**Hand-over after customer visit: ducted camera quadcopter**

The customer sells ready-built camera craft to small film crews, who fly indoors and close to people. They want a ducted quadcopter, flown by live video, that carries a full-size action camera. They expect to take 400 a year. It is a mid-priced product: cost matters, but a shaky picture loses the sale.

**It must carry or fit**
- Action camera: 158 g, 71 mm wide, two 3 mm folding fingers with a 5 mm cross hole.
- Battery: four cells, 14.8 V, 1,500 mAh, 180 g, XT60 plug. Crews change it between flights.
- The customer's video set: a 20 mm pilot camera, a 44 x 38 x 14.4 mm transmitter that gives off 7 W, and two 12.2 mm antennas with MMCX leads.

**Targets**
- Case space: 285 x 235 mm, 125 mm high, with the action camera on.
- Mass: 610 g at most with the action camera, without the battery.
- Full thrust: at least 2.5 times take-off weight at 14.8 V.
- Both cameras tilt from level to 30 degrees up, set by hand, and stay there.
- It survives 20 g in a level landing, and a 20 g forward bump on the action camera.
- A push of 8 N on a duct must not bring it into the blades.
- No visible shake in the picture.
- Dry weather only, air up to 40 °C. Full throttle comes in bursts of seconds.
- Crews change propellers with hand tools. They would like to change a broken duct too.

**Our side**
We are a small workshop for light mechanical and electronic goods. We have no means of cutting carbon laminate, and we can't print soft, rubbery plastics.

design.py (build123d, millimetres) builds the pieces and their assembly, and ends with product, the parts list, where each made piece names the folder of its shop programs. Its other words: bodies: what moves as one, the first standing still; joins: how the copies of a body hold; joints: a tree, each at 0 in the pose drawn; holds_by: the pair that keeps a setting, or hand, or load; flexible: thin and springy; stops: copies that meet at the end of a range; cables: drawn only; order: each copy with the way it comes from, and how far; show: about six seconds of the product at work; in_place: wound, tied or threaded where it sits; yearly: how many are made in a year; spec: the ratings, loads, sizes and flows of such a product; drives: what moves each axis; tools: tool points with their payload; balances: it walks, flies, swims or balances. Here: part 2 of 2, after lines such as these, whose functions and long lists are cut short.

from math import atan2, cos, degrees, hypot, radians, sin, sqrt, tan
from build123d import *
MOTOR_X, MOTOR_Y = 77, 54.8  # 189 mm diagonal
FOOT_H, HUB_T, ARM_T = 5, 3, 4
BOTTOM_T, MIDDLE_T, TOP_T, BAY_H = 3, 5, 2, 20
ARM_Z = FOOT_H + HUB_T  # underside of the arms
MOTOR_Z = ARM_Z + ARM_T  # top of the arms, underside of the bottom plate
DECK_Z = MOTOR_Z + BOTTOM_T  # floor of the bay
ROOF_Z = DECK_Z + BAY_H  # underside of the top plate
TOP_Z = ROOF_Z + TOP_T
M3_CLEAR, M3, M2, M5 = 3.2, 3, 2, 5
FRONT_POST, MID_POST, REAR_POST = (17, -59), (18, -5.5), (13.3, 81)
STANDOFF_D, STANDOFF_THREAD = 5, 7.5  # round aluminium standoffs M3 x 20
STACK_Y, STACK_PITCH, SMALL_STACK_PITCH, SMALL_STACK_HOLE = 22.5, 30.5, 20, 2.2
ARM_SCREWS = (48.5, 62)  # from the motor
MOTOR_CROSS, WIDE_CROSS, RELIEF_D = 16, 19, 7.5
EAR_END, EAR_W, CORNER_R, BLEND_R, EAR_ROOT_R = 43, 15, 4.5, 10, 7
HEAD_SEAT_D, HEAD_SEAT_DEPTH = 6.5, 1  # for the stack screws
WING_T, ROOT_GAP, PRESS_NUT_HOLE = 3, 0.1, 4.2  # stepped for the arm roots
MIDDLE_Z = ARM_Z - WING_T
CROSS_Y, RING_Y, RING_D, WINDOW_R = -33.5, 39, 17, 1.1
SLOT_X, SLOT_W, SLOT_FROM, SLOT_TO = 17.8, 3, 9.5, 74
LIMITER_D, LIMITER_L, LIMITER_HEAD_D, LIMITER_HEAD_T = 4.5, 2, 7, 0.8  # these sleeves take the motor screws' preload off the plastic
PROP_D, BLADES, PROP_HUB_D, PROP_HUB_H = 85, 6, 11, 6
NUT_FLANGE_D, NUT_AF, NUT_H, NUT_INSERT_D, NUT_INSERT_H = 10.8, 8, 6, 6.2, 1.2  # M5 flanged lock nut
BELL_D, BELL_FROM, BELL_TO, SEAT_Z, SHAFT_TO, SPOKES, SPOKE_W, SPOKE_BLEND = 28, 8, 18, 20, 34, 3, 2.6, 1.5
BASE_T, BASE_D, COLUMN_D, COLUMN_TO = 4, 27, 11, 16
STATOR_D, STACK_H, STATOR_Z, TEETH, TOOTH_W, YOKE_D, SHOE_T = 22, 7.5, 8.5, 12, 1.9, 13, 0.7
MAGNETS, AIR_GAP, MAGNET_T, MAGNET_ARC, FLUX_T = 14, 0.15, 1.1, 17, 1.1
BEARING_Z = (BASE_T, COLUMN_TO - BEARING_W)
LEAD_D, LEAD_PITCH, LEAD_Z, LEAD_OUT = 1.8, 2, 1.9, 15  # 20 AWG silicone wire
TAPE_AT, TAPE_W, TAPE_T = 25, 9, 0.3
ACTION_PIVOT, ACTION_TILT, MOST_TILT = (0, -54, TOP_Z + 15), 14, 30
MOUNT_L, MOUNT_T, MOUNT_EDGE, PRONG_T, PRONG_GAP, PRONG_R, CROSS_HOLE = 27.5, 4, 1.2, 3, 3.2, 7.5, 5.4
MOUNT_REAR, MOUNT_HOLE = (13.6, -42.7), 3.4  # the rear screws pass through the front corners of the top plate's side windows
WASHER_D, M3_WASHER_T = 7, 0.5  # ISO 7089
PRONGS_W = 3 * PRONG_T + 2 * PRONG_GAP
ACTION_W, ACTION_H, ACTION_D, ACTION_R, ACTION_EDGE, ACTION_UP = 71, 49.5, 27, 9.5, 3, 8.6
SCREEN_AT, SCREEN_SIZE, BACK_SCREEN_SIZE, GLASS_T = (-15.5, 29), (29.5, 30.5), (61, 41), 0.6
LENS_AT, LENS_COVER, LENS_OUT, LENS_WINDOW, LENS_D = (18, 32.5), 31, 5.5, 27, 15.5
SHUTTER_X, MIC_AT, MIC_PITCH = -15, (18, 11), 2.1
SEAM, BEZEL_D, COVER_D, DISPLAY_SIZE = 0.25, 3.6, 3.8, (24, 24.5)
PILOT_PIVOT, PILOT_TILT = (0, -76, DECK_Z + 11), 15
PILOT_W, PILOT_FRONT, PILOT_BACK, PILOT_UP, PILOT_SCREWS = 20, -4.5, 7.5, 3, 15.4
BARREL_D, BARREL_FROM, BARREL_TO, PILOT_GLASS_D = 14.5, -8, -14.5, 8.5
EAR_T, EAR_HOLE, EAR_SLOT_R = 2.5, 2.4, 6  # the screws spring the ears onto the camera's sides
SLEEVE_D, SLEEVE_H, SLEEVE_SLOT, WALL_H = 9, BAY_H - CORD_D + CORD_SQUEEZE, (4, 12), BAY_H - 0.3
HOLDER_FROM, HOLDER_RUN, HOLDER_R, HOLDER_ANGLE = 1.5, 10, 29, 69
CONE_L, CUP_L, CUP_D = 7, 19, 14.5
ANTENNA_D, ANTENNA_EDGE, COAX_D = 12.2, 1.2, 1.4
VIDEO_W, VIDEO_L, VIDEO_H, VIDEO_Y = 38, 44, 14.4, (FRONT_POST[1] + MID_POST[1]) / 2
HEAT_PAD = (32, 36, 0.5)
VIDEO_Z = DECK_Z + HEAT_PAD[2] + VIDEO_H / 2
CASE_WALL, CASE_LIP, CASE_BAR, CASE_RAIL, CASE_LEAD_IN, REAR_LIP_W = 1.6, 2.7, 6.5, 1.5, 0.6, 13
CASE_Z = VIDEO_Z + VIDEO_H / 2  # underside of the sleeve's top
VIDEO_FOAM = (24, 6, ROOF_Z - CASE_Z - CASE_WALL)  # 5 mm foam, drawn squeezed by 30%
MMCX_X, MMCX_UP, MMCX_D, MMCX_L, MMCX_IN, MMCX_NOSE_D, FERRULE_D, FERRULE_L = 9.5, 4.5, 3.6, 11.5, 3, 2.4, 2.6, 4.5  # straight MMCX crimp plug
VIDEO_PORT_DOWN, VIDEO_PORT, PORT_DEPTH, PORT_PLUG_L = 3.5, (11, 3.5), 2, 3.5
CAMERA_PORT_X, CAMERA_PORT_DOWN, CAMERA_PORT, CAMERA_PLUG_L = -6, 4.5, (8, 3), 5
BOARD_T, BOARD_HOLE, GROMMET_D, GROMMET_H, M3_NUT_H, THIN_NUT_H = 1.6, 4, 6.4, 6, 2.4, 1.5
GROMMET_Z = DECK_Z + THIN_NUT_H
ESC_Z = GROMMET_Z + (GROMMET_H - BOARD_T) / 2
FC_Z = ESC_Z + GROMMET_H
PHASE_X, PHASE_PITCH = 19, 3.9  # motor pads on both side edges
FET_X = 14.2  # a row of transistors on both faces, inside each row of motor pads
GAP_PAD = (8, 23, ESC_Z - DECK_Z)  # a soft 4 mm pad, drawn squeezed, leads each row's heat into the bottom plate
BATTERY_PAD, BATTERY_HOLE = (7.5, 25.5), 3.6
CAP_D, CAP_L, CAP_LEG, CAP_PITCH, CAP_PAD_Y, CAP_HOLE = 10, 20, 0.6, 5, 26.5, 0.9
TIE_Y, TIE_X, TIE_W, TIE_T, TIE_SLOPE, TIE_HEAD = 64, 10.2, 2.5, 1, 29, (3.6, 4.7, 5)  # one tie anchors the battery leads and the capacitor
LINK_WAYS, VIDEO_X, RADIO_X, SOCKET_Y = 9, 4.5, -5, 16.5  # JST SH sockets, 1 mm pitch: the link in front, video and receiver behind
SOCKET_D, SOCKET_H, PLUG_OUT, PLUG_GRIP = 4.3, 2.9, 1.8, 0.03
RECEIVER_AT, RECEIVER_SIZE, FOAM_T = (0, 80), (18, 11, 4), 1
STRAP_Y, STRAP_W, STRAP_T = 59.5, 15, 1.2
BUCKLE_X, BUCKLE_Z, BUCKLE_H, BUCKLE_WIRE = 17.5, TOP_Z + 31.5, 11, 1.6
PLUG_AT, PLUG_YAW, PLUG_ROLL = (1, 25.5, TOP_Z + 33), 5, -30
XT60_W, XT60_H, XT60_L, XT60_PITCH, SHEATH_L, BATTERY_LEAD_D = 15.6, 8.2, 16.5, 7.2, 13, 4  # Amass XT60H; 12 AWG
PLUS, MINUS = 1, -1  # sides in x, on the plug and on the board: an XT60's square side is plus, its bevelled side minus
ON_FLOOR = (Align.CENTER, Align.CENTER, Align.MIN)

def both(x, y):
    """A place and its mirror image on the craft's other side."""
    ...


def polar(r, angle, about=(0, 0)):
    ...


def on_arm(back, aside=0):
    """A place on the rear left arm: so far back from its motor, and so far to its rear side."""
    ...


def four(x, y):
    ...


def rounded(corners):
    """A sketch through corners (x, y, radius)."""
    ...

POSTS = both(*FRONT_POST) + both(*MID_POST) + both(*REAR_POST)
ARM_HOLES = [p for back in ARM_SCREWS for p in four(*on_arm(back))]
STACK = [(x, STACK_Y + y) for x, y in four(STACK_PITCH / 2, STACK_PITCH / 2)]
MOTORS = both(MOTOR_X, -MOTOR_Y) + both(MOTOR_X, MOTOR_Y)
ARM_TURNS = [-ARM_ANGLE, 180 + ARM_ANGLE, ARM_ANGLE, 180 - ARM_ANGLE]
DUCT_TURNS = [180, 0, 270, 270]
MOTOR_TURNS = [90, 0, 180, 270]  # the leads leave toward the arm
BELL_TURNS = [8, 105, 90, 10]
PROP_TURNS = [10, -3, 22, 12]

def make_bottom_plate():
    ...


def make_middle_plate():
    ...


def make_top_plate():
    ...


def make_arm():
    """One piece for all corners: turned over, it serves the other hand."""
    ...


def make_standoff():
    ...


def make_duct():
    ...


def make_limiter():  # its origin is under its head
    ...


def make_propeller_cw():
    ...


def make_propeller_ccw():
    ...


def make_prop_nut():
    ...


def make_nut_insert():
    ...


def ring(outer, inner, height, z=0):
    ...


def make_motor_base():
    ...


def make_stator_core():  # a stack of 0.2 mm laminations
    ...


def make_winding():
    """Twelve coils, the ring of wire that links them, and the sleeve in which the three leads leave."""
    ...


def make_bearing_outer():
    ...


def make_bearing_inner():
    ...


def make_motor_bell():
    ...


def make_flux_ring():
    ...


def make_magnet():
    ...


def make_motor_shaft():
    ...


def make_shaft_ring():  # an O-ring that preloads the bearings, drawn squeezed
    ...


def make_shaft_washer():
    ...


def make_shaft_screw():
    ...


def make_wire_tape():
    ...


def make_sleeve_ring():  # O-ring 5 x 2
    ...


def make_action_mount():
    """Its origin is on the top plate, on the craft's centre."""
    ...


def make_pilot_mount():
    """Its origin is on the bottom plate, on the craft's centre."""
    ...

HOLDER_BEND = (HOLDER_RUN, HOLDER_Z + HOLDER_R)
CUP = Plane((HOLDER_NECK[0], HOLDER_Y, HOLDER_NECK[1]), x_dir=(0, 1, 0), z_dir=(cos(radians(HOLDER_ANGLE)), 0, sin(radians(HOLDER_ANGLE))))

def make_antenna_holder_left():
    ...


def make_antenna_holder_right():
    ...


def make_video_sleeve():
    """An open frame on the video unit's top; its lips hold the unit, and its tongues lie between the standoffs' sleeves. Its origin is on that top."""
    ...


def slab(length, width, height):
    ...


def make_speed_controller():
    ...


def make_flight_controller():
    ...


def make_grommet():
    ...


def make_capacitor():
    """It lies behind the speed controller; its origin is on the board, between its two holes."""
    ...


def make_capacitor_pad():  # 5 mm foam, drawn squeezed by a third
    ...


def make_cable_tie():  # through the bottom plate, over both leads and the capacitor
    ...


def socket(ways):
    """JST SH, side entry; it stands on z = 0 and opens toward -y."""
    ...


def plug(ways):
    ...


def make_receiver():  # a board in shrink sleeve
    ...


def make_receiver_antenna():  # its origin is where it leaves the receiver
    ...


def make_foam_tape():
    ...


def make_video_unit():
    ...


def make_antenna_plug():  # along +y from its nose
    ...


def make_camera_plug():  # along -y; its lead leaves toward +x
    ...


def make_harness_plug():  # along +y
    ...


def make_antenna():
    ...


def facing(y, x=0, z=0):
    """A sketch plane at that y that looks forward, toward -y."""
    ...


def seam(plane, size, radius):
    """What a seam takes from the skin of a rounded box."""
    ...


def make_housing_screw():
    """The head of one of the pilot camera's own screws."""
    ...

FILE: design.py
def make_pilot_camera():
    with BuildPart() as housing:
        with BuildSketch(facing(PILOT_BACK, z=PILOT_UP)):
            RectangleRounded(PILOT_W, PILOT_W, 2.2)
        extrude(amount=PILOT_BACK - PILOT_FRONT)
        chamfer(housing.edges().filter_by(Plane.XZ), 0.5)
        with Locations(facing(PILOT_FRONT, z=PILOT_UP)):
            Cone(BARREL_D / 2 + 0.9, BARREL_D / 2 + 0.2, PILOT_FRONT - BARREL_FROM, align=ON_FLOOR)
            with GridLocations(PILOT_SCREWS, PILOT_SCREWS, 2, 2):
                Hole(1.6, 1.3)
        for y in (PILOT_FRONT + 1.3, PILOT_BACK - 1.3):  # seams of the front and back covers
            add(seam(facing(y, z=PILOT_UP), (PILOT_W, PILOT_W), 2.2), mode=Mode.SUBTRACT)
        with Locations(*[(0, (PILOT_FRONT + PILOT_BACK) / 2, PILOT_UP + s * PILOT_W / 2) for s in (1, -1)]):  # cooling grooves
            with GridLocations(1.7, 0, 8, 1):
                Box(0.5, 8.5, 0.8, mode=Mode.SUBTRACT)
        for side in (1, -1):
            with Locations(*[Plane((side * PILOT_W / 2, 0, z), z_dir=(side, 0, 0)) for z in (0, EAR_SLOT_R)]):
                Hole(M2 / 2, 3.5)
    return housing.part


def make_pilot_barrel():
    with BuildPart() as barrel:
        with Locations(facing(BARREL_FROM, z=PILOT_UP)):
            Cylinder(BARREL_D / 2, BARREL_FROM - BARREL_TO, align=ON_FLOOR)
        chamfer(barrel.faces().sort_by(Axis.Y)[0].edges(), 0.5)
        with Locations(facing(BARREL_TO, z=PILOT_UP)):
            Hole(PILOT_GLASS_D / 2, 1.5)
    return barrel.part


def make_pilot_lens():
    with BuildPart() as lens:
        with BuildSketch(Plane.XY.offset(PILOT_UP)):
            with BuildLine():
                edge = Polyline((0, BARREL_TO), (0, BARREL_TO + 1.5), (PILOT_GLASS_D / 2, BARREL_TO + 1.5), (PILOT_GLASS_D / 2, BARREL_TO + 1))
                TangentArc((0, BARREL_TO), edge @ 1, tangent=(1, 0))
            make_face()
        revolve(axis=Axis((0, 0, PILOT_UP), (0, 1, 0)))
    return lens.part


# ---- Action camera, bought; its origin is the middle of its fingers' hole
FRONT = -ACTION_D / 2
LENS_PLANE = facing(FRONT, LENS_AT[0], ACTION_UP + LENS_AT[1])
SCREEN_PLANE = facing(FRONT + GLASS_T, SCREEN_AT[0], ACTION_UP + SCREEN_AT[1])
BACK_PLANE = facing(-FRONT, 0, ACTION_UP + ACTION_H / 2)


def pane(plane, size, radius):
    with BuildPart() as glass:
        with BuildSketch(plane):
            RectangleRounded(*size, radius)
        extrude(amount=GLASS_T)
    return glass.part


def make_front_screen():
    with BuildPart() as glass:
        add(pane(SCREEN_PLANE, SCREEN_SIZE, 4.5))
        with BuildSketch(SCREEN_PLANE.offset(GLASS_T)):  # the display inside its border
            RectangleRounded(*DISPLAY_SIZE, 2.5)
        extrude(amount=-0.1, mode=Mode.SUBTRACT)
    return glass.part


def make_back_screen():
    return pane(BACK_PLANE, BACK_SCREEN_SIZE, 4.5)


def make_lens_window():
    return pane(LENS_PLANE.offset(LENS_OUT - GLASS_T), (LENS_WINDOW, LENS_WINDOW), 5)


def make_action_lens():
    with BuildPart() as lens:
        with BuildSketch(LENS_PLANE):
            RectangleRounded(LENS_WINDOW - 2, LENS_WINDOW - 2, 4)
        extrude(amount=2.5)
        with Locations(LENS_PLANE):
            Cylinder(LENS_D / 2, 4, align=ON_FLOOR)
        with Locations(LENS_PLANE.offset(4)):
            CounterBoreHole(LENS_D / 2 - 3, LENS_D / 2 - 1, 0.7, 1.4)
        with Locations(LENS_PLANE.offset(2)):
            Cone(3.8, 2.6, 1.8, align=ON_FLOOR)
    return lens.part


def make_action_camera():
    top, side = ACTION_UP + ACTION_H, ACTION_W / 2
    with BuildPart() as body:
        with BuildSketch(BACK_PLANE):
            RectangleRounded(ACTION_W, ACTION_H, ACTION_R)
        extrude(amount=ACTION_D)
        fillet(body.edges().filter_by(Plane.XZ), ACTION_EDGE)
        add(seam(BACK_PLANE.offset(ACTION_D - BEZEL_D), (ACTION_W, ACTION_H), ACTION_R), mode=Mode.SUBTRACT)  # behind the front shell
        with BuildSketch(LENS_PLANE.offset(-ACTION_EDGE)):
            RectangleRounded(LENS_COVER, LENS_COVER, 7)
        extrude(amount=ACTION_EDGE + LENS_OUT)
        chamfer(body.faces().sort_by(Axis.Y)[0].edges(), 0.8)
        add(seam(LENS_PLANE.offset(LENS_OUT - COVER_D), (LENS_COVER, LENS_COVER), 7), mode=Mode.SUBTRACT)  # behind the lens cover
        with BuildSketch(LENS_PLANE):
            RectangleRounded(LENS_WINDOW - 2, LENS_WINDOW - 2, 4)
        extrude(amount=LENS_OUT, mode=Mode.SUBTRACT)
        add([pane(SCREEN_PLANE, SCREEN_SIZE, 4.5), make_back_screen(), make_lens_window()], mode=Mode.SUBTRACT)
        with Locations(facing(FRONT, MIC_AT[0], ACTION_UP + MIC_AT[1])):  # microphone
            with GridLocations(MIC_PITCH, MIC_PITCH, 3, 3):
                Hole(0.5, 1.5)
        with Locations(facing(FRONT, SCREEN_AT[0], top - 3.8)):  # status lamp
            Box(4, 0.9, 0.6, mode=Mode.SUBTRACT)
        for plane, size in ((Plane((SHUTTER_X, 0, top)), (17, 14)), (Plane((side, 0, ACTION_UP + 21), x_dir=(0, 1, 0), z_dir=(1, 0, 0)), (12, 12))):  # shutter and mode buttons
            with BuildSketch(plane):
                RectangleRounded(*size, 3.5)
            extrude(amount=-0.6, mode=Mode.SUBTRACT)
            with BuildSketch(plane.offset(-0.6)):
                RectangleRounded(size[0] - 1, size[1] - 1, 3)
            extrude(amount=1.3, taper=15)
        with Locations((3.5, -3, top)):  # top microphone
            Hole(0.5, 1.5)
        with Locations((-side + 6, 0, top - 0.5)):  # the battery door's hinge gap
            Box(2, 17, 3, mode=Mode.SUBTRACT)
        with Locations((side, 0, ACTION_UP + 11)):  # drain port
            Box(2, 17, 0.8, mode=Mode.SUBTRACT)
        for x in ((PRONG_T + PRONG_GAP) / 2, -(PRONG_T + PRONG_GAP) / 2):  # folding fingers
            with BuildSketch(Plane.YZ.offset(x)):
                Circle(PRONG_R - 0.3)
                Rectangle(2 * PRONG_R - 0.6, ACTION_UP + 1, align=(Align.CENTER, Align.MIN))
                Circle(M5 / 2 + 0.05, mode=Mode.SUBTRACT)
            extrude(amount=PRONG_T / 2, both=True)
    return body.part


# ---- Battery strap and plug, bought
def make_strap():
    """From the buckle down through one slot, under the plate, up through the other, through the buckle and back on itself. Its origin is on the top plate."""
    low, high, wrap = BUCKLE_Z - TOP_Z - BUCKLE_H / 2, BUCKLE_Z - TOP_Z + BUCKLE_H / 2, (BUCKLE_WIRE + STRAP_T) / 2
    under, x = -TOP_T - STRAP_T / 2, BUCKLE_X
    way = [(SLOT_X + STRAP_T + 0.1, 15.5, 0), (x + wrap, low - 3, 5), (x + wrap, low + wrap, wrap - 0.01), (x - wrap, low + wrap, wrap - 0.01), (x - wrap, low - 3, 5), (SLOT_X, 15.5, 20),
           (SLOT_X, under, 1.2), (-SLOT_X, under, 1.2), (-SLOT_X, 3.5, 20), (-11.6, 36.5, 10), (1, 43.5, 10), (x - 4, high - wrap, 5), (x + 5.5, high - wrap, 3),
           (x + 5.5, 45.5, 5), (0.6, 44.9, 12), (-12.8, 37.4, 11.3), (-19.6, 0.9, 2), (-24.5, 3.5, 3), (-27, 12.5, 0)]
    with BuildPart() as strap:
        with BuildSketch(Plane.XZ):
            with BuildLine():
                FilletPolyline(*[p[:2] for p in way], radius=[p[2] for p in way[1:-1]])
                offset(amount=STRAP_T / 2)
            make_face()
        extrude(amount=STRAP_W / 2, both=True)
        with Locations((10, 0, 45.4)):  # the sewn-on patch of hooks
            Box(13, STRAP_W - 1, STRAP_T, align=ON_FLOOR)
    return strap.part


def make_buckle():
    with BuildPart() as buckle:
        with BuildSketch(Plane.YZ, mode=Mode.PRIVATE) as loop:
            RectangleRounded(STRAP_W + 2 * BUCKLE_WIRE + 0.5, BUCKLE_H, BUCKLE_WIRE)
        with BuildSketch(Plane.XZ):
            with Locations((0, BUCKLE_H / 2)):
                Circle(BUCKLE_WIRE / 2)
        sweep(path=loop.sketch.wire())
    return buckle.part


def xt60_outline(grow):
    w, h = XT60_W / 2 + grow, XT60_H / 2 + grow
    return rounded([(w, -h, 0.6), (w, h, 0.6), (-w + 2.6, h, 0.6), (-w, h - 2.6, 0.6), (-w, -h + 2.6, 0.6), (-w + 2.6, -h, 0.6)])


def make_battery_plug():
    """Its mouth is at the origin and opens toward -y."""
    with BuildPart() as shell:
        extrude(facing(XT60_L) * xt60_outline(0), XT60_L)
        extrude(facing(XT60_L) * xt60_outline(0.4), 1.6)
        extrude(facing(8) * xt60_outline(-0.8), 8, mode=Mode.SUBTRACT)
        with Locations(*[facing(8, x) for x, _ in both(XT60_PITCH / 2, 0)]):
            Hole(1.75, XT60_L)
    return shell.part


def make_plug_pin():
    with BuildPart() as pin:
        with Locations(facing(XT60_L + 4)):
            Cylinder(1.75, XT60_L + 3, align=ON_FLOOR)
        with Locations(facing(1)):
            Box(4, 0.4, 10, mode=Mode.SUBTRACT)
            Hole(0.9, 5)
    return pin.part


def make_plug_sheath():
    with BuildPart() as sheath:
        with BuildSketch(facing(XT60_L + SHEATH_L)):
            RectangleRounded(XT60_W, XT60_H, 3)
        extrude(amount=SHEATH_L)
        chamfer(sheath.faces().sort_by(Axis.Y)[-1].edges(), 1)
        with Locations(*[facing(XT60_L, x) for x, _ in both(XT60_PITCH / 2, 0)]):
            Hole(BATTERY_LEAD_D / 2 + 0.2)
    return sheath.part


# ---- Standard fasteners
def socket_screw(d, length, head_d, head_h, key, button=False):
    with BuildPart() as screw:
        with BuildSketch(Plane.XZ):
            with BuildLine():
                Polyline((0.2 * head_d, head_h), (0, head_h), (0, -length), (0.38 * d, -length), (d / 2, 0.12 * d - length), (d / 2, 0), (head_d / 2, 0), (head_d / 2, 0.15 * head_h))
                if button:
                    RadiusArc((head_d / 2, 0.15 * head_h), (0.2 * head_d, head_h), -0.55 * head_d)
                else:
                    Polyline((head_d / 2, 0.15 * head_h), (head_d / 2, 0.9 * head_h), (0.46 * head_d, head_h), (0.2 * head_d, head_h))
            make_face()
        revolve(axis=Axis.Z)
        with BuildSketch(Plane.XY.offset(head_h)):
            RegularPolygon(key / 2, 6, major_radius=False)
        extrude(amount=-0.6 * head_h, mode=Mode.SUBTRACT)
    return screw.part


def make_m3_screw(length):
    return socket_screw(M3, length, 5.7, 1.65, 2, button=True)


def make_nut(d, across, height):
    with BuildPart() as nut:
        with BuildSketch():
            RegularPolygon(across / 2, 6, major_radius=False)
        extrude(amount=height)
        with BuildSketch(Plane.XZ):
            Polygon((d / 2, 0), (across / 2, 0), (0.6 * across, 0.06 * across), (0.6 * across, height - 0.06 * across), (across / 2, height), (d / 2, height), align=None)
        revolve(axis=Axis.Z, mode=Mode.INTERSECT)
    return nut.part


def make_lock_nut(d, across, height, collar_d, overall):
    with BuildPart() as nut:
        add(make_nut(d, across, height))
        with Locations((0, 0, height)):
            Cylinder(collar_d / 2, overall - height, align=ON_FLOOR)
        fillet(nut.edges().group_by(Axis.Z)[-1], collar_d / 13)
        Hole(d / 2)
    return nut.part


def make_press_nut():
    with BuildPart() as nut:
        Cylinder(6.3 / 2, 1.5, align=ON_FLOOR)
        Cylinder(PRESS_NUT_HOLE / 2, 0.9, align=(Align.CENTER, Align.CENTER, Align.MAX))
        Hole(M3 / 2)
    return nut.part


# ---- Places
FLIP = Rot(X=180)
ARMS = [Pos(x, y, ARM_Z) * Rot(Z=turn) for (x, y), turn in zip(MOTORS, ARM_TURNS)]
BASES = [Pos(x, y, MOTOR_Z) * Rot(Z=turn) for (x, y), turn in zip(MOTORS, MOTOR_TURNS)]
BELLS = [Pos(x, y, MOTOR_Z) * Rot(Z=turn) for (x, y), turn in zip(MOTORS, BELL_TURNS)]
PROPS = [Pos(x, y, MOTOR_Z + SEAT_Z) * Rot(Z=turn) for (x, y), turn in zip(MOTORS, PROP_TURNS)]
ACTION = Pos(ACTION_PIVOT) * Rot(X=-ACTION_TILT)
PILOT = Pos(PILOT_PIVOT) * Rot(X=-PILOT_TILT)
PLUG = Pos(PLUG_AT) * Rot(Z=PLUG_YAW) * Rot(Y=PLUG_ROLL)
HOLDER = Pos(*MID_POST, DECK_Z)
ANTENNA = HOLDER * CUP.offset(CONE_L + 1).location
LINK_SOCKETS = [Pos(0, STACK_Y - SOCKET_Y, z + BOARD_T) for z in (ESC_Z, FC_Z)]
VIDEO_SOCKET, RADIO_SOCKET = (Pos(x, STACK_Y + SOCKET_Y, FC_Z + BOARD_T) * Rot(Z=180) for x in (VIDEO_X, RADIO_X))
MMCX_Y = VIDEO_Y + VIDEO_L / 2 - MMCX_IN
HARNESS = Pos(0, VIDEO_Y + VIDEO_L / 2 - PORT_DEPTH, VIDEO_Z - VIDEO_PORT_DOWN)
CAMERA_PLUG = Pos(CAMERA_PORT_X, VIDEO_Y - VIDEO_L / 2 + PORT_DEPTH, VIDEO_Z - CAMERA_PORT_DOWN)
RECEIVER = Pos(*RECEIVER_AT, DECK_Z + FOAM_T)
MOTOR_SCREWS = [Pos(*polar(MOTOR_CROSS / 2, a, at), ARM_Z - LIMITER_L) for at in MOTORS for a in (0, 90, 180, 270)]

if __name__ == "__main__":
    arm, duct, standoff, tape = make_arm(), make_duct(), make_standoff(), make_wire_tape()
    prop_cw, prop_ccw, prop_nut = make_propeller_cw(), make_propeller_ccw(), make_prop_nut()
    base, core, winding, outer, inner = make_motor_base(), make_stator_core(), make_winding(), make_bearing_outer(), make_bearing_inner()
    bell, flux_ring, magnet, shaft = make_motor_bell(), make_flux_ring(), make_magnet(), make_motor_shaft()
    shaft_ring, shaft_washer, shaft_screw = make_shaft_ring(), make_shaft_washer(), make_shaft_screw()
    m3 = {length: make_m3_screw(length) for length in (8, 10, 12, 20)}
    m3_nut, press_nut, pilot_screw = make_nut(M3, 5.5, M3_NUT_H), make_press_nut(), socket_screw(M2, 5, 3.8, 2, 1.5)
    grommet, antenna, pin, link_socket, link_plug = make_grommet(), make_antenna(), make_plug_pin(), socket(LINK_WAYS), plug(LINK_WAYS)
    lock_nut, antenna_plug = make_lock_nut(M3, 5.5, M3_NUT_H, 5.2, 4), make_antenna_plug()
    thin_nut, washer, limiter = make_nut(M3, 5.5, THIN_NUT_H), ring(WASHER_D, M3_CLEAR, M3_WASHER_T), make_limiter()
    nut_insert, sleeve_ring, video_foam, housing_screw = make_nut_insert(), make_sleeve_ring(), slab(*VIDEO_FOAM), make_housing_screw()
    gap_pad = slab(*GAP_PAD)
    turned_over = Pos(Z=ARM_T) * FLIP
    assembly = Compound(children=[
        Pos(Z=MOTOR_Z) * make_bottom_plate(),  # Bottom plate-1
        Pos(Z=MIDDLE_Z) * make_middle_plate(),  # Middle plate-1
        Pos(Z=ROOF_Z) * make_top_plate(),  # Top plate-1
        *[place * turned_over * arm if k in (1, 2) else place * arm for k, place in enumerate(ARMS)],  # Arm
        *[Pos(x, y, DECK_Z) * m3[12] for x, y in ARM_HOLES],  # Arm screw
        *[Pos(x, y, MIDDLE_Z) * FLIP * press_nut for x, y in ARM_HOLES],  # Press nut
        *[Pos(x, y, DECK_Z) * standoff for x, y in POSTS],  # Standoff
        *[Pos(x, y, MOTOR_Z) * FLIP * m3[8] for x, y in POSTS],  # Standoff screw
        *[Pos(x, y, TOP_Z) * m3[8] for x, y in POSTS[2:]],  # Standoff screw
        *[Pos(x, y, TOP_Z + MOUNT_T) * m3[12] for x, y in POSTS[:2]],  # Mount screw
        *[Pos(x, y, TOP_Z + MOUNT_T) * m3[10] for x, y in both(*MOUNT_REAR)],  # Rear mount screw
        *[Pos(x, y, ROOF_Z - M3_WASHER_T) * washer for x, y in both(*MOUNT_REAR)],  # Mount washer
        *[Pos(x, y, ROOF_Z - M3_WASHER_T - M3_NUT_H) * m3_nut for x, y in both(*MOUNT_REAR)],  # Mount nut
        *[Pos(x, y) * Rot(Z=turn) * duct for (x, y), turn in zip(MOTORS, DUCT_TURNS)],  # Duct
        *[place * limiter for place in MOTOR_SCREWS],  # Compression limiter
        *[place * Pos(Z=-LIMITER_HEAD_T) * FLIP * m3[10] for place in MOTOR_SCREWS],  # Motor screw
        *[place * base for place in BASES],  # Motor base
        *[place * core for place in BASES],  # Stator core
        *[place * winding for place in BASES],  # Winding
        *[place * Pos(Z=z) * outer for place in BASES for z in BEARING_Z],  # Bearing outer ring
        *[place * Pos(Z=z) * inner for place in BELLS for z in BEARING_Z],  # Bearing inner ring
        *[place * bell for place in BELLS],  # Motor bell
        *[place * flux_ring for place in BELLS],  # Flux ring
        *[place * Rot(Z=k * 360 / MAGNETS) * magnet for place in BELLS for k in range(MAGNETS)],  # Magnet
        *[place * shaft for place in BELLS],  # Motor shaft
        *[place * shaft_ring for place in BELLS],  # Preload ring
        *[place * shaft_washer for place in BELLS],  # Shaft washer
        *[place * shaft_screw for place in BELLS],  # Shaft screw
        *[PROPS[k] * prop_cw for k in (0, 3)],  # Propeller CW
        *[PROPS[k] * prop_ccw for k in (1, 2)],  # Propeller CCW
        *[place * Pos(Z=PROP_HUB_H) * prop_nut for place in PROPS],  # Propeller nut
        *[place * Pos(Z=PROP_HUB_H) * nut_insert for place in PROPS],  # Nut insert
        *[place * Pos(X=-TAPE_AT - TAPE_W / 2) * tape for place in ARMS],  # Wire tape
        *[Pos(x, y, MOTOR_Z + HEAD_SEAT_DEPTH) * FLIP * m3[20] for x, y in STACK],  # Stack screw
        *[Pos(x, y, DECK_Z) * thin_nut for x, y in STACK],  # Stack nut
        *[Pos(x, y, GROMMET_Z + 2 * GROMMET_H) * lock_nut for x, y in STACK],  # Stack lock nut
        *[Pos(x, y, z) * grommet for z in (GROMMET_Z, GROMMET_Z + GROMMET_H) for x, y in STACK],  # Grommet
        *[Pos(x, y, DECK_Z) * gap_pad for x, y in both(FET_X, STACK_Y)],  # Gap pad
        Pos(0, STACK_Y, ESC_Z) * make_speed_controller(),  # Speed controller-1
        Pos(0, STACK_Y, FC_Z) * make_flight_controller(),  # Flight controller-1
        Pos(0, STACK_Y + CAP_PAD_Y, ESC_Z + BOARD_T) * make_capacitor(),  # Capacitor-1
        Pos(0, TIE_Y, DECK_Z) * make_capacitor_pad(),  # Capacitor pad-1
        Pos(Y=TIE_Y) * make_cable_tie(),  # Cable tie-1
        *[place * link_socket for place in LINK_SOCKETS],  # Link socket
        *[place * link_plug for place in LINK_SOCKETS],  # Link plug
        VIDEO_SOCKET * socket(6),  # Video socket-1
        VIDEO_SOCKET * plug(6),  # Video plug-1
        RADIO_SOCKET * socket(4),  # Receiver socket-1
        RADIO_SOCKET * plug(4),  # Receiver plug-1
        Pos(*RECEIVER_AT, DECK_Z) * make_foam_tape(),  # Foam tape-1
        RECEIVER * make_receiver(),  # Receiver-1
        RECEIVER * Pos(0, RECEIVER_SIZE[1] / 2, RECEIVER_SIZE[2] / 2) * make_receiver_antenna(),  # Receiver antenna-1
        Pos(0, VIDEO_Y, DECK_Z) * slab(*HEAT_PAD),  # Thermal pad-1
        Pos(0, VIDEO_Y, CASE_Z) * make_video_sleeve(),  # Video sleeve-1
        *[Pos(0, VIDEO_Y + y, CASE_Z + CASE_WALL) * video_foam for y in (-VIDEO_L / 2, (VIDEO_L - CASE_BAR) / 2)],  # Video foam
        Pos(0, VIDEO_Y, VIDEO_Z) * make_video_unit(),  # Video unit-1
        HARNESS * make_harness_plug(),  # Harness plug-1
        *[Pos(x, y, VIDEO_Z + MMCX_UP) * antenna_plug for x, y in both(MMCX_X, MMCX_Y)],  # Antenna plug
        CAMERA_PLUG * make_camera_plug(),  # Camera plug-1
        *[Pos(x, y, DECK_Z + (SLEEVE_H + BAY_H) / 2) * sleeve_ring for x, y in POSTS[:4]],  # Sleeve ring
        HOLDER * make_antenna_holder_left(),  # Antenna holder left-1
        Pos(-MID_POST[0], MID_POST[1], DECK_Z) * make_antenna_holder_right(),  # Antenna holder right-1
        *[Rot(Z=turn) * ANTENNA * antenna for turn in (0, 180)],  # Antenna
        Pos(Z=DECK_Z) * make_pilot_mount(),  # Pilot camera mount-1
        PILOT * make_pilot_camera(),  # Pilot camera-1
        PILOT * make_pilot_barrel(),  # Pilot camera barrel-1
        PILOT * make_pilot_lens(),  # Pilot camera lens-1
        *[PILOT * facing(PILOT_FRONT + 1.3, x, PILOT_UP + z).location * housing_screw for x, z in four(PILOT_SCREWS / 2, PILOT_SCREWS / 2)],  # Housing screw
        *[Pos(PILOT_PIVOT) * Rot(Y=turn) * Pos(Z=PILOT_W / 2 + EAR_T) * pilot_screw for turn in (90, -90)],  # Pilot camera screw
        Pos(Z=TOP_Z) * make_action_mount(),  # Action camera mount-1
        ACTION * make_action_camera(),  # Action camera-1
        ACTION * make_front_screen(),  # Front screen-1
        ACTION * make_back_screen(),  # Back screen-1
        ACTION * make_action_lens(),  # Action camera lens-1
        ACTION * make_lens_window(),  # Lens window-1
        Pos(ACTION_PIVOT) * Rot(Y=90) * Pos(Z=PRONGS_W / 2) * socket_screw(M5, 22, 9.5, 2.75, 3, button=True),  # Cross screw-1
        Pos(ACTION_PIVOT) * Rot(Y=-90) * Pos(Z=PRONGS_W / 2) * make_lock_nut(M5, 8, 4.7, 7.5, 6.2),  # Cross nut-1
        Pos(0, STRAP_Y, TOP_Z) * make_strap(),  # Battery strap-1
        Pos(BUCKLE_X, STRAP_Y, BUCKLE_Z) * make_buckle(),  # Strap buckle-1
        PLUG * make_battery_plug(),  # Battery plug-1
        *[PLUG * Pos(x, y) * pin for x, y in both(XT60_PITCH / 2, 0)],  # Plug pin
        PLUG * make_plug_sheath(),  # Plug sheath-1
    ])


# ---- Cables
def spot(place, x=0, y=0, z=0):
    return tuple((place * Pos(x, y, z)).position)


def cable(d, finish, points, first=None, last=None, bodies=None):
    """A cable through points; it leaves the first and reaches the last in the directions given."""
    points = [Vector(p) for p in points]
    steps = [(b - a).normalized() for a, b in zip(points, points[1:])]
    ways = [Vector(first or steps[0]), *[a + b for a, b in zip(steps, steps[1:])], Vector(last or steps[-1])]
    return {"d": d, "finish": finish, "through": [[(bodies or {}).get(k, "frame"), list(p), list(w.normalized())] for k, (p, w) in enumerate(zip(points, ways))]}

def motor_lead(motor, k):
    """Lead k of three (0 lies nearest the waist): along the arm, over the ear and past the screws, to its pad."""
    sx, sy = (1 if v > 0 else -1 for v in MOTORS[motor])
    aside, on_pad = (k - 1) * LEAD_PITCH, ESC_Z + BOARD_T + LEAD_D / 2
    low, high = MOTOR_Z + LEAD_D / 2 + 0.35, DECK_Z + LEAD_D / 2 + 0.2
    start = polar(0.8 * aside, 135, polar(-LEAD_OUT, 45, (MOTOR_X, MOTOR_Y)))
    way = [(*start, MOTOR_Z + LEAD_Z), (*on_arm(TAPE_AT - 1, aside), low), (*on_arm(TAPE_AT + TAPE_W, aside), low)]
    if sy > 0:
        pad_y = STACK_Y + (k + 0.5) * PHASE_PITCH
        way += [(*on_arm(EAR_END, aside + 1.5), high + 1.2), (*on_arm(ARM_SCREWS[0] + 4, 1.2 * aside + 4), high + 3), (PHASE_X + 5, pad_y + 0.3, on_pad + 0.1)]
        end = (-sx, 0, 0)
    else:
        pad_y = -(STACK_Y - (k + 0.5) * PHASE_PITCH)
        lane = 32 - k * LEAD_PITCH
        way += [(*on_arm(EAR_END, aside - 1.5), high + 1.2), (lane + 5, 17 + 1.2 * k, high + 2), (lane, 2, high + 2), (lane - 1.9, pad_y + 4.4, on_pad - 0.5)]
        end = (-sx, 0.15, 0)
    way.append((PHASE_X, pad_y, on_pad))
    return cable(LEAD_D, "black rubber", [(sx * x, sy * y, z) for x, y, z in way], first=(-sx, -sy, 0), last=end)


def battery_lead(pole):
    """From its pad, under the tie, up behind the tail and forward through the strap to the pin of the same pole."""
    x, pin, z = pole * BATTERY_PAD[0], pole * XT60_PITCH / 2, ESC_Z + BOARD_T + BATTERY_LEAD_D / 2 + 0.1
    loop = {PLUS: [(7, 74.5, -13.5), (2, 84.5, -8.5), (-3.5, 91.5, 2.5), (-5, 91, 24), (-6, 80, 34.5), (-2.5, 68, 36.5)],
            MINUS: [(-7, 74, -14.5), (-2.5, 90.5, -9), (-6, 98.5, 3), (-8.5, 96.5, 18), (-9, 85.5, 26.5), (-7, 71.5, 30.5)]}
    way = [(x, STACK_Y + BATTERY_PAD[1], z), (x, TIE_Y, z), *[spot(Pos(Z=TOP_Z), *p) for p in loop[pole]], spot(PLUG, pin, XT60_L + SHEATH_L + 2), spot(PLUG, pin, XT60_L + 4)]
    return cable(BATTERY_LEAD_D, "#d8282c rubber" if pole == PLUS else "black rubber", way, first=(0, 1, 0))


def antenna_lead(side):
    arc = [polar(HOLDER_R, a - 90, HOLDER_BEND) for a in (HOLDER_ANGLE, HOLDER_ANGLE * 2 / 3, HOLDER_ANGLE / 3, 0)]
    z, ferrule_y, bend_r = VIDEO_Z + MMCX_UP, MMCX_Y + MMCX_L, 3 * COAX_D + 0.1
    way = [spot(ANTENNA, z=-3), *[(MID_POST[0] + x, 0, DECK_Z + h) for x, h in arc], (MID_POST[0] + 2, 1.2, z),
           *[(*polar(bend_r, a, (MMCX_X + bend_r, ferrule_y)), z) for a in (90, 135, 180)]]
    return cable(COAX_D, "black plastic", [(side * x, y, z) for x, y, z in way], last=(0, -1, 0))


def camera_lead():
    """A slack turn lies behind the mount's wall, so that the plug is pushed home before the mount goes onto its standoffs."""
    turn = [(0.5, -63, 10), (2.6, -60.4, 11), (9.8, -57.5, 10.4), (11.6, -56, 5.5), (7, -55.1, 1.5)]
    way = [spot(PILOT, y=PILOT_BACK), *[(x, y, DECK_Z + z) for x, y, z in turn], spot(CAMERA_PLUG, CAMERA_PORT[0] / 2, 1.5 - CAMERA_PLUG_L)]
    return cable(COAX_D, "black plastic", way, spot(Rot(X=-PILOT_TILT), y=1), (-1, 0, 0), {0: "pilot camera"})


def video_lead():
    """From the flight controller's rear edge, forward over the board and down to the video unit."""
    x, y, z = spot(VIDEO_SOCKET, *MOUTH)
    over = ROOF_Z - 3.8
    way = [(x, y, z), (x + 3.2, y + 3.2, z + 0.6), (x + 6.4, y, z + 2), (x + 2.5, STACK_Y + 8, over), (1, 1, over), (0, -4.5, over - 4.5), (0, -4.5, VIDEO_Z), spot(HARNESS, y=PORT_PLUG_L + 0.3), spot(HARNESS)]
    return cable(0.8, "grey plastic", way, (0, 1, 0), (0, -1, 0))


MOUTH = (0, -SOCKET_D / 2 - PLUG_OUT, SOCKET_H / 2)
LINK_LOW, LINK_HIGH = (spot(place, *MOUTH) for place in LINK_SOCKETS)
CORNERS = ["front left", "front right", "rear left", "rear right"]
ROTORS = [f"{corner} rotor" for corner in CORNERS]
PROPELLERS = ["Propeller CW-1", "Propeller CCW-1", "Propeller CCW-2", "Propeller CW-2"]
MOTOR = "brushless outrunner motor 2207.5, 2500 KV, 16.8 V 35 A, N52SH, shaft M5"
ACTION_UNIT, PILOT_UNIT = "action camera 71 x 55 x 34 with its own battery", "digital FPV camera 20 x 20 with coaxial lead"
STRAP_UNIT, PLUG_UNIT = "hook-and-loop battery strap 15 x 250 with buckle", "XT60H battery plug, male, 60 A, with sheath"
RECEIVER_UNIT, NUT_UNIT = "radio receiver 2.4 GHz, 5 V 0.1 A, in shrink sleeve, with T dipole antenna on a stiff stem", "flanged nylon-insert lock nut M5, aluminium"
PLATE = {"material": "aluminium 7075-T6", "finish": "#2b2b2d anodised"}
NUT_PLATE = {**PLATE, "material": "aluminium 6061-T6"}  # soft enough to flow into the press nuts' undercuts
PRINTED = {"material": "PA12", "finish": "#1f1f20 plastic"}


def copies(name, count, first=1):
    return [f"{name}-{k}" for k in range(first, first + count)]


def thread(d, pitch, start, end, male=False):
    return {"male": male, "d": d, "pitch": pitch, "from": list(start), "to": list(end)}


def unit(name, material, finish, grams, *threads):
    return {"bought": name, "material": material, "finish": finish, "grams": grams, **({"threads": list(threads)} if threads else {})}


def stator(k):
    return [f"Motor base-{k}", f"Stator core-{k}", f"Winding-{k}", *copies("Bearing outer ring", 2, 2 * k - 1)]


def bell_of(k):
    return [f"Motor bell-{k}", f"Flux ring-{k}", f"Motor shaft-{k}", f"Preload ring-{k}", f"Shaft washer-{k}", f"Shaft screw-{k}",
            *copies("Bearing inner ring", 2, 2 * k - 1), *copies("Magnet", MAGNETS, MAGNETS * (k - 1) + 1)]


def put(names, way=(0, 0, 1), travel=40):
    return {"put": [names] if isinstance(names, str) else names, "from": list(way), "travel": travel}


DOWN = (0, 0, -1)
ACTION_PARTS = ["Action camera-1", "Front screen-1", "Back screen-1", "Action camera lens-1", "Lens window-1"]
PILOT_PARTS = ["Pilot camera-1", "Pilot camera barrel-1", "Pilot camera lens-1", *copies("Housing screw", 4)]
PLUG_PARTS = ["Battery plug-1", "Plug pin-1", "Plug pin-2", "Plug sheath-1"]

product = {
    "name": "Ducted camera quadcopter, 189 mm",
    "yearly": 400,
    "balances": True,
    "pieces": {
        "Bottom plate": {"folder": "bottom_plate", **PLATE},
        "Middle plate": {"folder": "middle_plate", **NUT_PLATE},
        "Top plate": {"folder": "top_plate", **PLATE},
        "Arm": {"folder": "arm", **PLATE},
        "Duct": {"folder": "duct", "material": "PC", "finish": "#56534f plastic"},
        "Propeller CW": {"folder": "propeller_cw", "material": "PC", "finish": "#303030 clear"},
        "Propeller CCW": {"folder": "propeller_ccw", "material": "PC", "finish": "#303030 clear"},
        "Action camera mount": {"folder": "action_mount", **PRINTED},
        "Pilot camera mount": {"folder": "pilot_mount", **PRINTED},
        "Antenna holder left": {"folder": "antenna_holder_left", **PRINTED},
        "Antenna holder right": {"folder": "antenna_holder_right", **PRINTED},
        "Video sleeve": {"folder": "video_sleeve", **PRINTED},
        "Speed controller": {"folder": "speed_controller", "material": "FR4", "finish": "black plastic"},
        "Flight controller": {"folder": "flight_controller", "material": "FR4", "finish": "black plastic"},
        "Motor base": unit(MOTOR, "aluminium 7075", "black anodised", 4.6, *[thread(M3, 0.5, (*polar(MOTOR_CROSS / 2, a), 0), (*polar(MOTOR_CROSS / 2, a), BASE_T)) for a in (0, 90, 180, 270)]),
        "Stator core": unit(MOTOR, "silicon steel", "#46604a paint", 8.8),
        "Winding": unit(MOTOR, "copper", "#c8902a paint", 4.9),
        "Bearing outer ring": unit(MOTOR, "bearing steel", "stainless steel", 0.7),
        "Bearing inner ring": unit(MOTOR, "bearing steel", "stainless steel", 0.35),
        "Motor bell": unit(MOTOR, "aluminium 7075", "#d2383e anodised", 2.7),
        "Flux ring": unit(MOTOR, "steel", "steel", 5.9),
        "Magnet": unit(MOTOR, "neodymium", "nickel", 0.21),
        "Motor shaft": unit(MOTOR, "steel", "stainless steel", 2.6, thread(M5, 0.8, (0, 0, SEAT_Z + PROP_HUB_H - 1.5), (0, 0, SHAFT_TO), male=True)),
        "Preload ring": unit(MOTOR, "rubber NBR", "black rubber", 0.01),
        "Shaft washer": unit(MOTOR, "brass", "brass", 0.1),
        "Shaft screw": unit(MOTOR, "steel", "blackened steel", 0.25),
        "Propeller nut": unit(NUT_UNIT, "aluminium 7075", "#c8202c anodised", 0.63, thread(M5, 0.8, (0, 0, 0), (0, 0, NUT_H - NUT_INSERT_H))),
        "Nut insert": unit(NUT_UNIT, "PA6", "#eee4e0 plastic", 0.02),
        "Standoff": unit("round standoff M3 x 20, female-female, outside 5, aluminium", "aluminium 6061-T6", "black anodised", 0.7,
                         thread(M3, 0.5, (0, 0, 0), (0, 0, STANDOFF_THREAD)), thread(M3, 0.5, (0, 0, BAY_H), (0, 0, BAY_H - STANDOFF_THREAD))),
        "Compression limiter": unit("headed compression limiter M3, outside 4.5 x 2, head 7 x 0.8, aluminium", "aluminium 7075", "aluminium", 0.11),
        # Screws that have no lock nut carry a dry thread-locking patch (liquid would craze the ducts)
        "Arm screw": {"bought": "ISO7380 M3x12", "finish": "stainless steel"},
        "Mount screw": {"bought": "ISO7380 M3x12", "finish": "stainless steel"},
        "Rear mount screw": {"bought": "ISO7380 M3x10", "finish": "stainless steel"},
        "Standoff screw": {"bought": "ISO7380 M3x8", "finish": "stainless steel"},
        "Motor screw": {"bought": "ISO7380 M3x10", "finish": "stainless steel"},
        "Stack screw": {"bought": "ISO7380 M3x20", "finish": "stainless steel"},
        "Cross screw": {"bought": "ISO7380 M5x22", "finish": "stainless steel"},
        "Pilot camera screw": {"bought": "ISO4762 M2x5", "finish": "blackened steel"},
        "Cross nut": {"bought": "ISO7040 M5", "finish": "stainless steel"},
        "Mount nut": {"bought": "ISO4032 M3"},
        "Mount washer": {"bought": "ISO7089 M3"},
        "Stack nut": {"bought": "ISO4035 M3"},
        "Stack lock nut": {"bought": "ISO10511 M3"},
        "Press nut": {"bought": "CLINCH M3"},
        "Sleeve ring": {"bought": "ORING 5x2"},
        "Thermal pad": unit("thermally conductive adhesive pad 32 x 36 x 0.5, 1.5 W/mK", "silicone", "grey rubber", 1.2),
        "Gap pad": unit("thermal pad 8 x 23 x 4, soft gap filler, insulating, self-adhesive, 6 W/mK", "silicone", "#3c3c3e rubber", 2.4),
        "Video foam": unit("self-adhesive foam strip 6 x 5 mm", "foam", "black foam", 0.08),
        "Grommet": unit("silicone board grommet M3 for a 4 mm hole", "silicone", "black rubber", 0.13),
        "Wire tape": unit("cloth harness tape 9 mm", "fabric", "black fabric", 0.1),
        "Foam tape": unit("double-sided foam tape 1 mm", "foam", "grey foam", 0.05),
        "Capacitor pad": unit("self-adhesive foam pad 5 mm", "foam", "black foam", 0.1),
        "Cable tie": {**unit("cable tie 2.5 x 100, nylon, 80 N", "PA6", "black plastic", 0.3), "flexible": True},
        "Capacitor": unit("electrolytic capacitor 1000 uF 25 V, low ESR, 10 x 20", "aluminium", "black plastic", 2.6),
        "Link socket": unit("JST SH socket, 9 ways, side entry", "PA6", "#e8e0cc plastic", 0.15),
        "Link plug": unit("JST SH plug housing, 9 ways", "PA6", "white plastic", 0.1),
        "Video socket": unit("JST SH socket, 6 ways, side entry", "PA6", "#e8e0cc plastic", 0.12),
        "Video plug": unit("JST SH plug housing, 6 ways", "PA6", "white plastic", 0.08),
        "Receiver socket": unit("JST SH socket, 4 ways, side entry", "PA6", "#e8e0cc plastic", 0.1),
        "Receiver plug": unit("JST SH plug housing, 4 ways", "PA6", "white plastic", 0.06),
        "Receiver": unit(RECEIVER_UNIT, "FR4", "black plastic", 1.5),
        "Receiver antenna": unit(RECEIVER_UNIT, "PVC", "black plastic", 0.9),
        "Video unit": unit("digital video transmitter 5.8 GHz, 7.4 to 17.6 V 7 W, 44 x 38 x 14.4", "aluminium", "grey anodised", 37.6),
        "Harness plug": unit("plug housing of the video unit's harness, 1.25 mm pitch", "PA6", "white plastic", 0.12),
        "Antenna plug": unit("MMCX plug, straight, crimped on the antenna's lead", "brass", "gold", 0.5),
        "Camera plug": unit("keyed micro-coaxial plug, side entry, on the pilot camera's lead", "PA6", "black plastic", 0.2),
        "Antenna": unit("antenna 5.8 GHz, circular, with MMCX lead", "PC", "#2a2a2b plastic", 3.7),
        "Pilot camera": unit(PILOT_UNIT, "aluminium", "#d4d6d6 paint", 6, *[thread(M2, 0.4, (s * PILOT_W / 2, 0, 0), (s * (PILOT_W / 2 - 3.5), 0, 0)) for s in (1, -1)]),
        "Housing screw": unit(PILOT_UNIT, "steel", "steel", 0.04),
        "Pilot camera barrel": unit(PILOT_UNIT, "aluminium", "black anodised", 2),
        "Pilot camera lens": unit(PILOT_UNIT, "glass", "#3a3a4c plastic", 0.2),
        "Action camera": unit(ACTION_UNIT, "PC", "#3b3d3f plastic", 148),
        "Front screen": unit(ACTION_UNIT, "glass", "#070707 plastic", 1.4),
        "Back screen": unit(ACTION_UNIT, "glass", "#070707 plastic", 3.7),
        "Action camera lens": unit(ACTION_UNIT, "glass", "#111111 plastic", 3.8),
        "Lens window": unit(ACTION_UNIT, "glass", "clear", 1.1),
        "Battery strap": unit(STRAP_UNIT, "fabric", "black fabric", 4),
        "Strap buckle": unit(STRAP_UNIT, "steel", "nickel", 0.9),
        "Battery plug": unit(PLUG_UNIT, "PA6", "#f4c542 plastic", 1.4),
        "Plug pin": unit(PLUG_UNIT, "brass", "gold", 1.3),
        "Plug sheath": unit(PLUG_UNIT, "PA6", "#6b6e70 plastic", 0.8),
    },
    "bodies": {
        "frame": ["Bottom plate-1"],
        **{ROTORS[k]: bell_of(k + 1) + [PROPELLERS[k], f"Propeller nut-{k + 1}", f"Nut insert-{k + 1}"] for k in range(4)},
        "action camera": ACTION_PARTS,
        "pilot camera": PILOT_PARTS + copies("Pilot camera screw", 2),
    },
    "joins": [
        *[[nut, "Middle plate-1", "press"] for nut in copies("Press nut", 8)],
        *[[f"Wire tape-{k}", f"Arm-{k}", "glue"] for k in (1, 2, 3, 4)],
        *[[f"Nut insert-{k}", f"Propeller nut-{k}", "crimp"] for k in (1, 2, 3, 4)],
        ["Capacitor-1", "Speed controller-1", "solder"], ["Link socket-1", "Speed controller-1", "solder"],
        *[[name, "Flight controller-1", "solder"] for name in ("Link socket-2", "Video socket-1", "Receiver socket-1")],
        *[[f"{name} plug-{k}", f"{name} socket-{k}", "press"] for name, k in (("Link", 1), ("Link", 2), ("Video", 1), ("Receiver", 1))],
        *[[name, "Action camera-1", "glue"] for name in ACTION_PARTS[1:]],
        ["Foam tape-1", "Bottom plate-1", "glue"], ["Receiver-1", "Foam tape-1", "glue"],
        *[[name, "Video unit-1", "press"] for name in ("Camera plug-1", "Harness plug-1", "Antenna plug-1", "Antenna plug-2")],  # the plugs latch
        ["Battery strap-1", "Top plate-1", "tie"],  # threaded through the slots and closed by its hooks and loops
        ["Capacitor pad-1", "Bottom plate-1", "glue"], ["Cable tie-1", "Bottom plate-1", "tie"],
        *[[name, "Pilot camera-1", "glue"] for name in copies("Pilot camera screw", 2)],  # thread lock: they turn with the camera
        ["Thermal pad-1", "Bottom plate-1", "glue"], ["Video unit-1", "Thermal pad-1", "glue"],
        *[[name, "Bottom plate-1", "glue"] for name in copies("Gap pad", 2)],
        *[[name, "Video sleeve-1", "glue"] for name in copies("Video foam", 2)],
        ["Antenna-1", "Antenna holder left-1", "snap"], ["Antenna-2", "Antenna holder right-1", "snap"],
    ],
    "joints": [
        *[{"name": name, "type": "hinge", "on": "frame", "moves": name, "at": [x, y, MOTOR_Z + STATOR_Z], "axis": [0, 0, 1]} for name, (x, y) in zip(ROTORS, MOTORS)],
        {"name": "action camera tilt", "type": "hinge", "on": "frame", "moves": "action camera", "at": list(ACTION_PIVOT), "axis": [-1, 0, 0],
         "range": [-ACTION_TILT, MOST_TILT - ACTION_TILT], "holds_by": ["Action camera mount-1", "Action camera-1"]},
        {"name": "pilot camera tilt", "type": "hinge", "on": "frame", "moves": "pilot camera", "at": list(PILOT_PIVOT), "axis": [-1, 0, 0],
         "range": [-PILOT_TILT, MOST_TILT - PILOT_TILT], "holds_by": ["Pilot camera mount-1", "Pilot camera-1"]},
    ],
    "stops": [{"joint": f"{name.lower()} tilt", "at": at, "between": [f"{name} mount-1", f"{name}-1"]}
              for name, tilt in (("Action camera", ACTION_TILT), ("Pilot camera", PILOT_TILT)) for at in (-tilt, MOST_TILT - tilt)],
    # Direct drive, 3.8 mN m/A: 0.09 N m at 25 A, 0.13 at 35 A; 37,000 rpm unloaded at 14.8 V.
    "drives": [{"joint": name, "by": [f"Winding-{k + 1}", f"Motor bell-{k + 1}"], "rated": 0.09, "peak": 0.13, "speed": 37000 * 6} for k, name in enumerate(ROTORS)],
    "tools": [{"on": "Top plate-1", "at": [0, RING_Y, TOP_Z + 18], "payload_kg": 0.18}],
    # Supply: a 4S lithium polymer pack, 14.8 V (16.8 V full), on the XT60 plug; 15 A in a hover, 100 A in bursts.
    # The plug is the only isolator, and the motors have no fuse; the flight controller watches the pack's voltage and current.
    # Battery rail: plug > two 12 AWG leads (red from the plug's square side) > speed controller, with the 1000 uF capacitor across its pads > 0.125 milliohm shunt > 18 V surge suppressor.
    # 10 V 0.1 A (speed controller) > four gate drivers, and > 3.3 V 0.15 A > four motor processors and the shunt's amplifier.
    # Each motor: one channel of the speed controller (six MOSFETs, 25 A, 35 A peak) > three 20 AWG leads. No encoder or brake: the channel reads the back voltage.
    # The channels lose up to 29 W in a burst; two gap pads (1.7 K/W together) lead it into the aluminium frame, whose arms lie in the rotors' wash.
    # Link cable, 9 ways: battery rail (through a 2 A fuse) and ground on two ways each, the current signal, and four throttle signals between the boards.
    # 9 V 1.2 A (flight controller) > video cable, 6 ways > video unit > coaxial lead > pilot camera; two MMCX leads > antennas.
    # 5 V 1 A (flight controller; 4.6 V behind the diode that parts it from USB) > receiver cable, 4 ways > receiver. 3.3 V 0.5 A > processor, gyro, barometer and log memory on the board.
    # USB (flight controller, for setting up): both data lines and its 5 V pass a TVS array behind the socket.
    # Stop: the radio's arming switch, or loss of signal, takes the throttle signals away. The action camera has its own battery.
    "cables": [
        *[motor_lead(motor, k) for motor in range(4) for k in range(3)],
        battery_lead(PLUS), battery_lead(MINUS),
        antenna_lead(1), antenna_lead(-1), camera_lead(), video_lead(),
        cable(0.8, "white plastic", [LINK_LOW, (0, LINK_LOW[1] - GROMMET_H / 2, LINK_LOW[2] + GROMMET_H / 2), LINK_HIGH], (0, -1, 0), (0, 1, 0)),
        cable(0.8, "grey plastic", [spot(RADIO_SOCKET, *MOUTH), (RADIO_X, 54, ROOF_Z - 4.5), (-2, 72, ROOF_Z - 4.5), (-1, 77, DECK_Z + 10), spot(RECEIVER, -1, -3, RECEIVER_SIZE[2])], (0, 1, 0), (0, 0, -1)),
    ],
    "order": [
        put("Bottom plate-1"),
        put(copies("Stack screw", 4), DOWN), put(copies("Stack nut", 4)),
        put(copies("Standoff", 6)), put(copies("Standoff screw", 6), DOWN),
        put(copies("Arm", 4), DOWN),
        {"group": "brace", "steps": [put("Middle plate-1"), put(copies("Press nut", 8), DOWN)]},
        put("@brace", DOWN), put(copies("Arm screw", 8)),
        *[step for k, turn in enumerate((-60, -120, 30, 150), 1) for step in (
            {"put": [f"Duct-{k}"], "path": [[0, 0, -4], [*polar(75, turn), 0]]},
            put(stator(k) + bell_of(k), travel=50), put(copies("Compression limiter", 4, 4 * k - 3), DOWN), put(copies("Motor screw", 4, 4 * k - 3), DOWN))],
        {"group": "speed controller", "steps": [put("Speed controller-1"), put(["Link socket-1", "Capacitor-1"]), put(copies("Grommet", 4))]},
        put(["Foam tape-1", "Capacitor pad-1", *copies("Gap pad", 2)]), put(["Receiver-1", "Receiver antenna-1"]), put("@speed controller"),
        {"put": ["Cable tie-1"], "in_place": "threaded"},
        {"put": copies("Wire tape", 4), "in_place": "wound"},
        {"group": "flight controller", "steps": [put("Flight controller-1"), put(["Link socket-2", "Video socket-1", "Receiver socket-1"]), put(copies("Grommet", 4, 5))]},
        put("@flight controller"), put(copies("Stack lock nut", 4)),
        put(["Link plug-1", "Link plug-2"], (0, -1, 0), 8), put(["Video plug-1", "Receiver plug-1"], (0, 1, 0), 6),
        put("Thermal pad-1"), put("Video unit-1"), put("Camera plug-1", (0, -1, 0), 10),
        {"group": "pilot", "steps": [put("Pilot camera mount-1"), put(PILOT_PARTS, (0, -1, 0)), put("Pilot camera screw-1", (1, 0, 0), 12), put("Pilot camera screw-2", (-1, 0, 0), 12)]},
        put("@pilot"),
        put(["Antenna holder left-1", "Antenna holder right-1"]),
        *[put(f"Antenna-{k}", (side * CUP.z_dir.X, 0, CUP.z_dir.Z)) for k, side in ((1, 1), (2, -1))],
        put(["Harness plug-1", "Antenna plug-1", "Antenna plug-2"], (0, 1, 0), 4),
        put("Video sleeve-1"), put(copies("Video foam", 2)), put(copies("Sleeve ring", 4)),
        {"group": "roof", "steps": [put("Top plate-1"), put("Action camera mount-1"), put(copies("Rear mount screw", 2)), put(copies("Mount washer", 2), DOWN), put(copies("Mount nut", 2), DOWN)]},
        put("@roof"), put(copies("Standoff screw", 4, 7)), put(copies("Mount screw", 2)),
        {"put": ["Battery strap-1", "Strap buckle-1"], "in_place": "threaded"},
        put(PLUG_PARTS, (0, -1, 0)),
        put(PROPELLERS), put(copies("Propeller nut", 4) + copies("Nut insert", 4)),
        put(ACTION_PARTS), put("Cross screw-1", (1, 0, 0), 22), put("Cross nut-1", (-1, 0, 0), 10),
    ],
    "show": [
        {"move": {"action camera tilt": MOST_TILT - ACTION_TILT, "pilot camera tilt": MOST_TILT - PILOT_TILT}, "seconds": 0.8},
        {"move": {"action camera tilt": -ACTION_TILT, "pilot camera tilt": -PILOT_TILT}, "seconds": 0.9},
        {"move": {"action camera tilt": 0, "pilot camera tilt": 0}, "seconds": 0.6},
        {"move": {name: way * 360 for name, way in zip(ROTORS, (-1, 1, 1, -1))}, "seconds": 1.2, "steady": True},
        {"move": {name: way * 2160 for name, way in zip(ROTORS, (-1, 1, 1, -1))}, "seconds": 2.5, "steady": True},
    ],
    "spec": {"grams": 608, "size": [256, 211, None], "volts": 14.8,
             "loads": [*[{"on": f"Motor base-{k}", "newtons": 10, "way": [0, 0, 1]} for k in (1, 2, 3, 4)],  # full thrust
                       {"on": "Action camera-1", "newtons": 31, "way": [0, -1, 0], "at": list(spot(ACTION, z=ACTION_UP + ACTION_H / 2))},  # a brief bump of 20 g
                       {"on": "Top plate-1", "newtons": 35, "way": [0, 0, -1], "at": [SLOT_X - 5, RING_Y, TOP_Z]}]},  # the battery in a landing of 20 g
}
